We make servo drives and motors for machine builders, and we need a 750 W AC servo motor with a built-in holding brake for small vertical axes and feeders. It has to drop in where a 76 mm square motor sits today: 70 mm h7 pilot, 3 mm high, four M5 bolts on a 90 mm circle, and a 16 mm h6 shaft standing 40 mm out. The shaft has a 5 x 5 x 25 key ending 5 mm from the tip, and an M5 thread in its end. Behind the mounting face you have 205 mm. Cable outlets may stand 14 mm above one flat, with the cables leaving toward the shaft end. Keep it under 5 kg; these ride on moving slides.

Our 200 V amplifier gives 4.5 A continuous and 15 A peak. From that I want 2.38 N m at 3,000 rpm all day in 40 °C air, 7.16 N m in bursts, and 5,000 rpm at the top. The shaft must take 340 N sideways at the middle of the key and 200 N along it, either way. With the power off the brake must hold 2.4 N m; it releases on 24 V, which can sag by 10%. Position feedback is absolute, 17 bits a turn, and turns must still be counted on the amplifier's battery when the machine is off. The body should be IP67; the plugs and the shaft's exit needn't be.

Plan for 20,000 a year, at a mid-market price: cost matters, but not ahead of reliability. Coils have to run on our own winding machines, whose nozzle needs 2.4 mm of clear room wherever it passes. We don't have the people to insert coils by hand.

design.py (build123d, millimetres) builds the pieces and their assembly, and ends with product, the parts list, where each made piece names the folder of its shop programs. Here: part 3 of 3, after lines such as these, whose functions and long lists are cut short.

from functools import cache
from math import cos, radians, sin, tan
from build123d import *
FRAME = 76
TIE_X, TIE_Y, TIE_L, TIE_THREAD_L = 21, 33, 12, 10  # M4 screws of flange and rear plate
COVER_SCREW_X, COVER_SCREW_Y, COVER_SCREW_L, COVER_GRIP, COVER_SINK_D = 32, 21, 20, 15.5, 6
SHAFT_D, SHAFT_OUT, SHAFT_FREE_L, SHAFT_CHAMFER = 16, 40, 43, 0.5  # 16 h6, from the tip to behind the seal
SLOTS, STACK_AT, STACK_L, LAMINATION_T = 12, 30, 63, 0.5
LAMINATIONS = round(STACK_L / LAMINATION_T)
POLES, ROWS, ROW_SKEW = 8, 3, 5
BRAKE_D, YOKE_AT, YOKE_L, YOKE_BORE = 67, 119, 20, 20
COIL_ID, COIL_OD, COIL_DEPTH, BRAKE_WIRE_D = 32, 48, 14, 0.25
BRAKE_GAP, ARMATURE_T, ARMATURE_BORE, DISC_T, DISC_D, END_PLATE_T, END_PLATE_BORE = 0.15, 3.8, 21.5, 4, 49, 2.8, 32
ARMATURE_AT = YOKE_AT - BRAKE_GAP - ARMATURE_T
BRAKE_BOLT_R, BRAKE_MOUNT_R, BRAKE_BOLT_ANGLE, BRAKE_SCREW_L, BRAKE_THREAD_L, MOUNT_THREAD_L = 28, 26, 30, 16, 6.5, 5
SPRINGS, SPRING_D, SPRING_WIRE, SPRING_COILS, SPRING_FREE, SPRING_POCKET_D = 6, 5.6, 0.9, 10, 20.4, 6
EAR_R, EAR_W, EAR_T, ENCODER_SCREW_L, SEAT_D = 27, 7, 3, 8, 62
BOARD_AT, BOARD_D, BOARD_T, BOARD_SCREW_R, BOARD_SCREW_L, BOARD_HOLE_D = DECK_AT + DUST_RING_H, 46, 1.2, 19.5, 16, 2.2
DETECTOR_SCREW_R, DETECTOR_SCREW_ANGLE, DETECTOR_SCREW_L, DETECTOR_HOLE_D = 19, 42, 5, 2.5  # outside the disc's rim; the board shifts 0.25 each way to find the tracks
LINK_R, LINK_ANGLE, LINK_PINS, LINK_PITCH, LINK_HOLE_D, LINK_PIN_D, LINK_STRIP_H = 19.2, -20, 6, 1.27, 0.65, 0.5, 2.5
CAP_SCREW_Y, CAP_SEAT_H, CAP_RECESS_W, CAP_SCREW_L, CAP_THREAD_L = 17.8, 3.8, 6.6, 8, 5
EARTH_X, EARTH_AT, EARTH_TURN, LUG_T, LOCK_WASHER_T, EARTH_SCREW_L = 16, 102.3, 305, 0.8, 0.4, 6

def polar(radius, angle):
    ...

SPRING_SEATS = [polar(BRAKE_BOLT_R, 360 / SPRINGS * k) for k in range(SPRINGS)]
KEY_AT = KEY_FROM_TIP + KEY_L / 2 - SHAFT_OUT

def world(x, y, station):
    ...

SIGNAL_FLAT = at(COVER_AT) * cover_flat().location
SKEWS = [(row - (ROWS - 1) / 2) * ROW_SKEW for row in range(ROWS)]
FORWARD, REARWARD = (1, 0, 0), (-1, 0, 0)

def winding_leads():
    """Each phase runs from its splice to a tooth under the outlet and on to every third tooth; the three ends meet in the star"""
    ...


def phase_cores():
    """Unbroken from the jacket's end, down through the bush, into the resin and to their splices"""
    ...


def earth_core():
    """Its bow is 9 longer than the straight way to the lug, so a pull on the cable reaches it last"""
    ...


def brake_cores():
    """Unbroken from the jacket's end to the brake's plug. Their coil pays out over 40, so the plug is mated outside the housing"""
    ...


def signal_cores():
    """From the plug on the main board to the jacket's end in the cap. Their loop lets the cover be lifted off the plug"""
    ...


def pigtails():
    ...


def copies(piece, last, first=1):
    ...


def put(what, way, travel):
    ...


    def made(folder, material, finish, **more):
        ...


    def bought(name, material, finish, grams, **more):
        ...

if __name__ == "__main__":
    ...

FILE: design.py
    BLACK, OUT, COVER_OUT, ABOVE = "#26272b paint", (0, 1, 0), tuple(Plane(SIGNAL_FLAT).z_dir), (0, 0, 1)
    AXIS = [0, 0, FRAME / 2]
    magnets = copies("Magnet", ROWS * POLES)
    laminations, liners, insulators = copies("Lamination", LAMINATIONS), copies("Slot liner", 2 * SLOTS), copies("End insulator", 2 * SLOTS)

    product = {
        "name": "AC servo motor 750 W, 76 mm frame, with holding brake",
        "yearly": 20000,
        "pieces": {
            "Housing": made("housing", "aluminium 6063-T6", BLACK),
            "Front flange": made("front_flange", "aluminium A380", BLACK),
            "Rear plate": made("rear_plate", "aluminium A380", BLACK),

            "Encoder cover": made("encoder_cover", "aluminium A380", BLACK),
            "Power cap": made("power_cap", "aluminium A380", BLACK),
            "Encoder cap": made("encoder_cap", "aluminium A380", BLACK),
            "Power gasket": made("power_gasket", "rubber NBR", "black rubber"),
            "Encoder gasket": made("encoder_gasket", "rubber NBR", "black rubber"),
            "Lamination": made("lamination", "electrical steel M400-50A", "steel"),
            "Slot liner": made("slot_liner", "PET", "white plastic"),
            "End insulator": made("end_insulator", "PBT-GF30 V0", "black plastic"),
            "Shaft": made("shaft", "steel C45", "steel"),  # induction-hardened to 55 HRC under the seal's lips, and ground there
            "Rotor core": made("rotor_core", "sintered steel", "steel"),
            "Brake hub": made("brake_hub", "sintered steel", "blackened steel"),
            "Friction disc": made("friction_disc", "bakelite", "#5a4632 plastic"),
            "Brake yoke": made("brake_yoke", "sintered steel", "blackened steel"),
            "Brake bobbin": made("brake_bobbin", "PBT-GF30 V0", "white plastic"),
            "Brake spring": made("brake_spring", "spring steel", "steel"),
            "Armature": made("armature", "mild steel S235", "nickel"),
            "End plate": made("end_plate", "mild steel S235", "nickel"),
            "Spacer": made("spacer", "free-cutting steel 11SMnPb30", "nickel"),
            "Slider": made("slider", "PPSU", "#cdb892 plastic"),
            "Encoder base": made("encoder_base", "aluminium A380", "aluminium"),
            "Encoder shaft": made("encoder_shaft", "stainless steel 303", "stainless steel"),
            "Bearing spacer": made("bearing_spacer", "stainless steel 303", "stainless steel"),
            "Disc hub": made("disc_hub", "brass C360", "brass"),
            "Dust ring": made("dust_ring", "PBT-GF30 V0", "black plastic"),
            "Main board": made("main_board", "FR4", "green plastic"),
            "Detector board": made("detector_board", "FR4", "green plastic"),
            "Coil": bought("enamelled copper winding wire 0.9 mm, class F, 38 turns, 0.165 ohm", "copper", "copper", 35),
            "Brake coil": bought("enamelled copper winding wire 0.224 mm, 1000 turns, 24 V DC 10 W", "copper", "copper", 45),
            "Potting": bought("filled epoxy potting resin, class F", "epoxy", "#ded7c4 plastic", 50),
            "Magnet": bought("NdFeB magnet N48SH, bread loaf 9.1 x 3.5 x 20.8, nickel plated", "neodymium", "nickel", 4.7),
            "Magnet wrap": bought("resin-impregnated glass yarn", "glass fibre", "#b9a35c plastic", 4),
            "Front bearing outer": {"bought": "BEARING 6203"},
            "Front bearing inner": {"bought": "BEARING 6203"},
            "Rear bearing outer": {"bought": "BEARING 6201"},
            "Rear bearing inner": {"bought": "BEARING 6201"},
            "Encoder bearing outer": {"bought": "BEARING 684"},
            "Encoder bearing inner": {"bought": "BEARING 684"},
            "Bore ring": bought("circlip DIN 472 40 x 1.75", "spring steel", "blackened steel", 5, flexible=True),
            "Shaft ring": bought("circlip DIN 471 17 x 1", "spring steel", "blackened steel", 0.9, flexible=True),
            "Hub ring": bought("snap ring SW 16 x 1.2", "spring steel", "blackened steel", 0.8, flexible=True),
            "Wave washer": bought("wave spring washer 25 x 31.7 x 0.4 for a 32 mm bearing, 89 N at 2 mm", "spring steel", "blackened steel", 0.9, flexible=True),
            "Shaft seal": bought("radial shaft seal AS 16 x 30 x 5 NBR, greased between its two lips", "rubber NBR", "black rubber", 4),
            "Spigot O-ring": {"bought": "ORING 65x1.5"},
            "Plate O-ring": {"bought": "ORING 67.5x1.5"},
            "Key": bought("parallel key DIN 6885 A 5 x 5 x 25", "steel C45", "blackened steel", 4.7),
            "Hub key": bought("parallel key DIN 6885 A 5 x 5 x 10", "steel C45", "blackened steel", 1.7),
            "Frame screw": {"bought": f"ISO4762 M4x{TIE_L}", "finish": "blackened steel"},
            "Cover screw": {"bought": f"ISO4762 M3x{COVER_SCREW_L}", "finish": "blackened steel"},
            "Cap screw": {"bought": f"ISO4762 M3x{CAP_SCREW_L}", "finish": "blackened steel"},
            "Brake screw": {"bought": f"ISO4762 M3x{BRAKE_SCREW_L}"},
            "Encoder screw": {"bought": f"ISO4762 M3x{ENCODER_SCREW_L}"},
            "Board screw": {"bought": f"ISO7045 M2x{BOARD_SCREW_L}"},
            "Detector screw": {"bought": f"ISO7045 M2x{DETECTOR_SCREW_L}"},
            "Earth screw": {"bought": f"ISO7045 M3x{EARTH_SCREW_L}"},
            "Earth lug": bought("crimp ring terminal M3 for 0.75 mm2", "copper", "tin", 0.4),
            "Earth washer": bought("serrated lock washer DIN 6798 A 3.2 x 6 x 0.4", "spring steel", "zinc steel", 0.06),
            "Splice": bought("parallel crimp splice DIN 46341 A, 8 long, for 0.5 to 1.5 mm2, tinned", "copper", "tin", 0.45),
            "Encoder cable tie": bought("cable tie 2.5 mm, heat-stabilised, cut short", "PA6", "white plastic", 0.1),
            "Lead bush": bought("open grommet for a 10 mm hole", "silicone", "white rubber", 0.1),
            "Brake socket": bought("socket 2-pole 2 mm pitch, top entry, keyed, 100 V 2 A, 125 C", "PA6", "#efe8d6 plastic", 0.15),
            "Brake plug": bought("plug 2-pole 2 mm pitch, keyed, 100 V 2 A, 125 C", "PA6", "white plastic", 0.1),
            "Code disc": bought("chrome-on-glass code disc 32 x 8 x 1, 512 lines and absolute tracks", "glass", "clear", 1.9),  # chrome toward the reticle
            "Reticle": bought("chrome-on-glass reticle 4 x 4 x 1.1, sold with the code disc", "glass", "clear", 0.05),  # chrome toward the disc
            "Sensor": bought("photodiode array with interpolator, 17 bits over SPI, 3.3 V, clear QFN-24", "epoxy", "black plastic", 0.04),
            "Emitter": bought("infrared point-source LED 850 nm 20 mA, TO-46 with collimating lens", "steel", "nickel", 0.3),
            "Turn magnet": bought("NdFeB disc magnet N35SH 6 x 2, magnetised across", "neodymium", "nickel", 0.42),
            "Board link": bought("strip of a stacking header 6 x 1.27 mm", "PA6", "black plastic", 0.2),
            "Link pin": bought("contact pin 0.5 x 12.2 of a stacking header, tinned", "brass C260", "tin", 0.02),
            "Board socket": bought("socket Molex Pico-Clasp 7-pole, side entry, keyed, 105 C", "PA6", "#efe8d6 plastic", 0.2),
            "Board plug": bought("plug Molex Pico-Clasp 7-pole, keyed, 105 C", "PA6", "white plastic", 0.2),
            "Power plug": bought("power plug 6-pole 6.2 mm pitch, keyed, with latch, 300 V 20 A", "PA6", "#f1ece6 plastic", 8),
            "Encoder plug": bought("signal plug 7-pole 2.5 mm pitch, keyed, with catch, 3 A", "PA6", "#f4f4f0 plastic", 3),
            "Power sleeve": bought("heat-shrink sleeve 9 x 25", "rubber", "black rubber", 0.6),
            "Encoder sleeve": bought("heat-shrink sleeve 6 x 25", "rubber", "black rubber", 0.3),
            "Marker tube": bought("cable marker tube 3.2 x 14", "PVC", "#eee4d4 plastic", 0.1),
        },
        # The friction disc floats along its hub and the slider across its slots; both turn with the rotor and are listed in it
        "bodies": {
            "frame": ["Housing-1"],
            "rotor": ["Shaft-1", "Key-1", "Shaft ring-1", "Front bearing inner-1", "Rear bearing inner-1", *copies("Rotor core", ROWS), *magnets, "Magnet wrap-1",
                      "Hub key-1", "Brake hub-1", "Hub ring-1", "Friction disc-1", "Slider-1", "Encoder shaft-1", *copies("Encoder bearing inner", 2),
                      "Disc hub-1", "Code disc-1", "Turn magnet-1"],
            "armature": ["Armature-1"],
        },
        "joins": [
            *[[a, b, "glue"] for a, b in zip(laminations, laminations[1:])],  # bonding varnish, baked
            *[[name, "Housing-1", "press"] for name in laminations],  # shrunk into the heated housing
            *[[name, "Potting-1", "glue"] for name in ["Housing-1", *copies("Coil", SLOTS), *liners, *insulators, *copies("Splice", 3)]],
            *[[name, "Shaft-1", "press"] for name in ["Key-1", "Hub key-1", "Brake hub-1", "Front bearing inner-1", "Rear bearing inner-1", *copies("Rotor core", ROWS)]],
            *[[name, f"Rotor core-{k // POLES + 1}", "glue"] for k, name in enumerate(magnets)],
            *[[name, "Magnet wrap-1", "glue"] for name in magnets],
            ["Shaft seal-1", "Front flange-1", "press"],
            ["Front bearing outer-1", "Front flange-1", "glue"],  # retaining compound
            *[[name, "Shaft-1", "snap"] for name in ("Shaft ring-1", "Hub ring-1")],
            ["Bore ring-1", "Front flange-1", "snap"],
            ["Brake coil-1", "Brake bobbin-1", "tie"],
            *[[name, "Brake bobbin-1", "glue"] for name in ("Brake yoke-1", "Brake socket-1")],
            *[[name, "Encoder base-1", "glue"] for name in copies("Encoder bearing outer", 2)],
            ["Encoder bearing inner-1", "Encoder shaft-1", "press"],
            # both cure under 10 N on the hub, which passes through both rows of balls and the spacer, and stays in them as preload
            *[[name, "Encoder shaft-1", "glue"] for name in ("Encoder bearing inner-2", "Disc hub-1")],
            *[[name, "Disc hub-1", "glue"] for name in ("Code disc-1", "Turn magnet-1")],
            ["Sensor-1", "Detector board-1", "solder"],
            ["Reticle-1", "Sensor-1", "glue"],
            *[[name, "Main board-1", "solder"] for name in ("Emitter-1", "Board socket-1")],
            *[[name, board, "solder"] for name in copies("Link pin", LINK_PINS) for board in ("Main board-1", "Detector board-1")],
            *[[name, "Board link-1", "press"] for name in copies("Link pin", LINK_PINS)],
            *[[f"{name} plug-1", f"{name} socket-1", "press"] for name in ("Board", "Brake")],  # the plugs' own friction locks
            ["Lead bush-1", "Housing-1", "press"],
            ["Lead bush-2", "Encoder cover-1", "press"],
        ],
        "joints": [
            {"name": "shaft", "type": "hinge", "on": "frame", "moves": "rotor", "at": AXIS, "axis": FORWARD, "after": {"brake release": BRAKE_GAP}},
            # the brake coil pulls the armature back; it is no axis of the controller, so it isn't among the drives
            {"name": "brake release", "type": "slide", "on": "frame", "moves": "armature", "at": world(0, 0, ARMATURE_AT), "axis": REARWARD, "range": [0, BRAKE_GAP]},
        ],
        "stops": [
            {"joint": "brake release", "at": 0, "between": ["Armature-1", "Friction disc-1"]},
            {"joint": "brake release", "at": BRAKE_GAP, "between": ["Armature-1", "Brake yoke-1"]},
        ],
        "springs": [{"copy": f"Brake spring-{k + 1}", "from": ["frame", world(*p, YOKE_AT + COIL_DEPTH)], "to": ["armature", world(*p, YOKE_AT - BRAKE_GAP)]}
                    for k, p in enumerate(SPRING_SEATS)],
        "drives": [{"joint": "shaft", "by": ["Coil-1", "Magnet-1"], "rated": 2.38, "peak": 7.16, "speed": 30000, "brake": True}],
        "tools": [{"on": "Shaft-1", "at": world(0, 0, KEY_AT), "payload_kg": 35}],
        # Supply rails; amplifier, 24 V supply and stop button are in the machine's cabinet:
        #   U, V, W: amplifier, 200 V AC, 4.5 A rated, 15 A peak -> power plug poles 1 to 3 -> red, white, black 0.75 mm2 ETFE -> splices in the resin -> coils 3, 4, 5 -> star
        #   earth: power plug pole 4 -> green-yellow 0.75 mm2 -> ring lug under its own screw in the housing
        #   brake: amplifier's brake relay, 24 V DC, 0.43 A, with surge suppressor -> poles 5 and 6 -> two yellow cores -> brake plug -> socket on the bobbin -> brake coil
        #   encoder: amplifier, 5 V DC, 0.1 A, RS-485 pair, shield -> encoder plug -> board plug -> main board -> 3.3 V -> emitter, line driver, link, detector board
        #   battery: 3.6 V, 10 uA with the amplifier off -> the same plugs -> main board -> 3.0 V -> sleeping controller and the two turn latches, nothing else
        #   stop: the button takes the amplifier's output and the 24 V away, and the springs apply the brake
        # Fuses and the winding's overload trip are in the amplifier. Paint is masked off joint faces and screw seats, so all outside metal is earthed.
        "cables": pigtails() + phase_cores() + earth_core() + brake_cores() + winding_leads() + signal_cores(),
        "order": [
            put("Housing-1", ABOVE, 10),
            {"group": "stator", "steps": [
                *[put(name, REARWARD, 5) for name in laminations],
                put(liners[:SLOTS], REARWARD, 70),
                put(liners[SLOTS:], REARWARD, 70),
                put(insulators[:SLOTS], FORWARD, 15),
                put(insulators[SLOTS:], REARWARD, 15),
                {"put": copies("Coil", SLOTS), "in_place": "wound"},  # with the chain opened out; then it is rolled shut
                put(copies("Splice", 3), REARWARD, 10)]},  # crimped on the bench, to a pigtail that has no plug yet
            put("@stator", REARWARD, 135),
            put("Lead bush-1", OUT, 10),  # over the pigtail, which has been led out through the hole
            {"put": ["Potting-1"], "in_place": "poured"},
            {"group": "front", "steps": [
                put("Front flange-1", ABOVE, 10),
                put(["Front bearing outer-1", "Front bearing inner-1"], REARWARD, 25),
                put("Bore ring-1", REARWARD, 15),
                put("Spigot O-ring-1", REARWARD, 20),
                {"group": "rotor", "steps": [
                    put("Shaft-1", ABOVE, 10),
                    *[put(name, REARWARD, 130) for name in copies("Rotor core", ROWS)],
                    *[put(name, (0, *polar(1, 90 - SKEWS[k // POLES] - 360 / POLES * k)), 10) for k, name in enumerate(magnets)],
                    {"put": ["Magnet wrap-1"], "in_place": "wound"},
                    put("Hub key-1", ABOVE, 10),
                    put("Brake hub-1", REARWARD, 55),
                    put("Hub ring-1", REARWARD, 45)]},
                put("@rotor", REARWARD, 70),
                put("Shaft ring-1", FORWARD, 50),
                put("Shaft seal-1", FORWARD, 50)]},  # over a thin sleeve that covers the keyway
            put("@front", FORWARD, 155),
            put(copies("Frame screw", 4), FORWARD, 25),
            {"group": "rear", "steps": [
                put("Rear plate-1", ABOVE, 10),
                put("Plate O-ring-1", FORWARD, 15),
                put("Spigot O-ring-2", REARWARD, 15),
                put("Wave washer-1", FORWARD, 20),
                put(["Rear bearing outer-1", "Rear bearing inner-1"], FORWARD, 20),
                {"group": "brake", "steps": [
                    put("Brake yoke-1", ABOVE, 10),
                    {"group": "brake winding", "steps": [
                        put("Brake bobbin-1", ABOVE, 10), put("Brake socket-1", FORWARD, 10), {"put": ["Brake coil-1"], "in_place": "wound"}]},
                    put("@brake winding", FORWARD, 20),
                    put(copies("Brake spring", SPRINGS), FORWARD, 20),
                    put(copies("Spacer", 3), FORWARD, 15),
                    put("Armature-1", FORWARD, 15),
                    put("Friction disc-1", FORWARD, 15),
                    put("End plate-1", FORWARD, 15),
                    put(copies("Brake screw", 3), FORWARD, 25)]},
                put("@brake", FORWARD, 20),  # on the bench, clocked by the yoke's slot; it shuts bearing and wave washer in
                put(copies("Brake screw", 6, 4), REARWARD, 25),
                put("Brake plug-1", FORWARD, 15)]},
            # 24 V frees the disc to find its hub; a sleeve through the plate presses the inner ring on, and the cores are drawn back through the outlet
            put("@rear", REARWARD, 60),
            put(copies("Frame screw", 8, 5), REARWARD, 25),
            put("Slider-1", REARWARD, 15),
            {"group": "encoder", "steps": [
                put("Encoder base-1", ABOVE, 10),
                put(["Encoder bearing outer-2", "Encoder bearing inner-2"], FORWARD, 20),
                put("Bearing spacer-1", FORWARD, 20),
                {"group": "spindle", "steps": [  # the shaft's head stands on the anvil, and a sleeve presses on the inner ring only
                    put("Encoder shaft-1", ABOVE, 10), put(["Encoder bearing outer-1", "Encoder bearing inner-1"], REARWARD, 20)]},
                put("@spindle", FORWARD, 25),  # slides into the base and the second bearing without force
                put("Disc hub-1", REARWARD, 20),
                put("Code disc-1", REARWARD, 15),
                put("Turn magnet-1", REARWARD, 10),
                {"group": "detector", "steps": [
                    put("Board link-1", ABOVE, 10), put(copies("Link pin", LINK_PINS), REARWARD, 15), put("Detector board-1", FORWARD, 10),
                    put("Sensor-1", REARWARD, 10), put("Reticle-1", REARWARD, 10)]},
                put("@detector", ABOVE, 25),  # slid in under the turning disc, and set to its tracks by the signal
                put(copies("Detector screw", 2), REARWARD, 20),
                put("Dust ring-1", REARWARD, 20),
                {"group": "main board", "steps": [put("Main board-1", ABOVE, 10), put("Emitter-1", FORWARD, 10), put("Board socket-1", REARWARD, 10)]},
                put("@main board", REARWARD, 15),
                put(copies("Board screw", 3), REARWARD, 25)]},
            put("@encoder", REARWARD, 15),
            put(copies("Encoder screw", 2), REARWARD, 35),  # then the rotor's zero is stored in the encoder's controller
            put("Board plug-1", OUT, 10),
            put("Encoder cover-1", REARWARD, 40),
            put(copies("Cover screw", 4), REARWARD, 45),
            put("Earth lug-1", OUT, 10),
            {"group": "earth screw", "steps": [put("Earth screw-1", ABOVE, 10), put("Earth washer-1", (0, -1, 0), 10)]},
            put("@earth screw", OUT, 15),
            put("Power gasket-1", OUT, 15),
            put("Power cap-1", OUT, 20),
            put(copies("Cap screw", 4), OUT, 20),
            put("Lead bush-2", COVER_OUT, 10),
            put("Encoder gasket-1", COVER_OUT, 15),
            {"put": ["Encoder cable tie-1"], "in_place": "tied"},
            put("Encoder cap-1", COVER_OUT, 20),
            put(copies("Cap screw", 6, 5), COVER_OUT, 20),
            put(["Power sleeve-1", "Encoder sleeve-1"], FORWARD, 30),
            put(copies("Marker tube", 2), FORWARD, 20),
            put(["Power plug-1", "Encoder plug-1"], FORWARD, 20),
            put("Key-1", ABOVE, 10),
        ],
        "show": [
            {"move": {"brake release": BRAKE_GAP}, "seconds": 0.4},
            {"move": {"shaft": 90}, "seconds": 0.7},
            {"move": {"shaft": -90}, "seconds": 0.9},
            {"move": {"shaft": 1080}, "seconds": 2.4},
            {"move": {"shaft": 720}, "seconds": 1.2},
            {"move": {"brake release": 0}, "seconds": 0.4},
        ],
        "spec": {
            "grams": 4100,
            "volts": 200, "watts": 750,
            "ip": 67,  # the body only: neither the plugs nor the turning shaft's seal are rated so
            "mates": [["Front flange-1", "PCD 90"], ["Shaft-1", "M5"]],
            "loads": [{"on": "Shaft-1", "newtons": 340, "way": [0, 0, -1], "at": world(0, 0, KEY_AT)},
                      {"on": "Shaft-1", "newtons": 200, "way": REARWARD, "at": world(0, 0, -SHAFT_OUT)},
                      {"joint": "shaft", "newton_metres": 7.16}],
        },
        "stands": False,
        "mounted": ["Front flange-1"],
    }
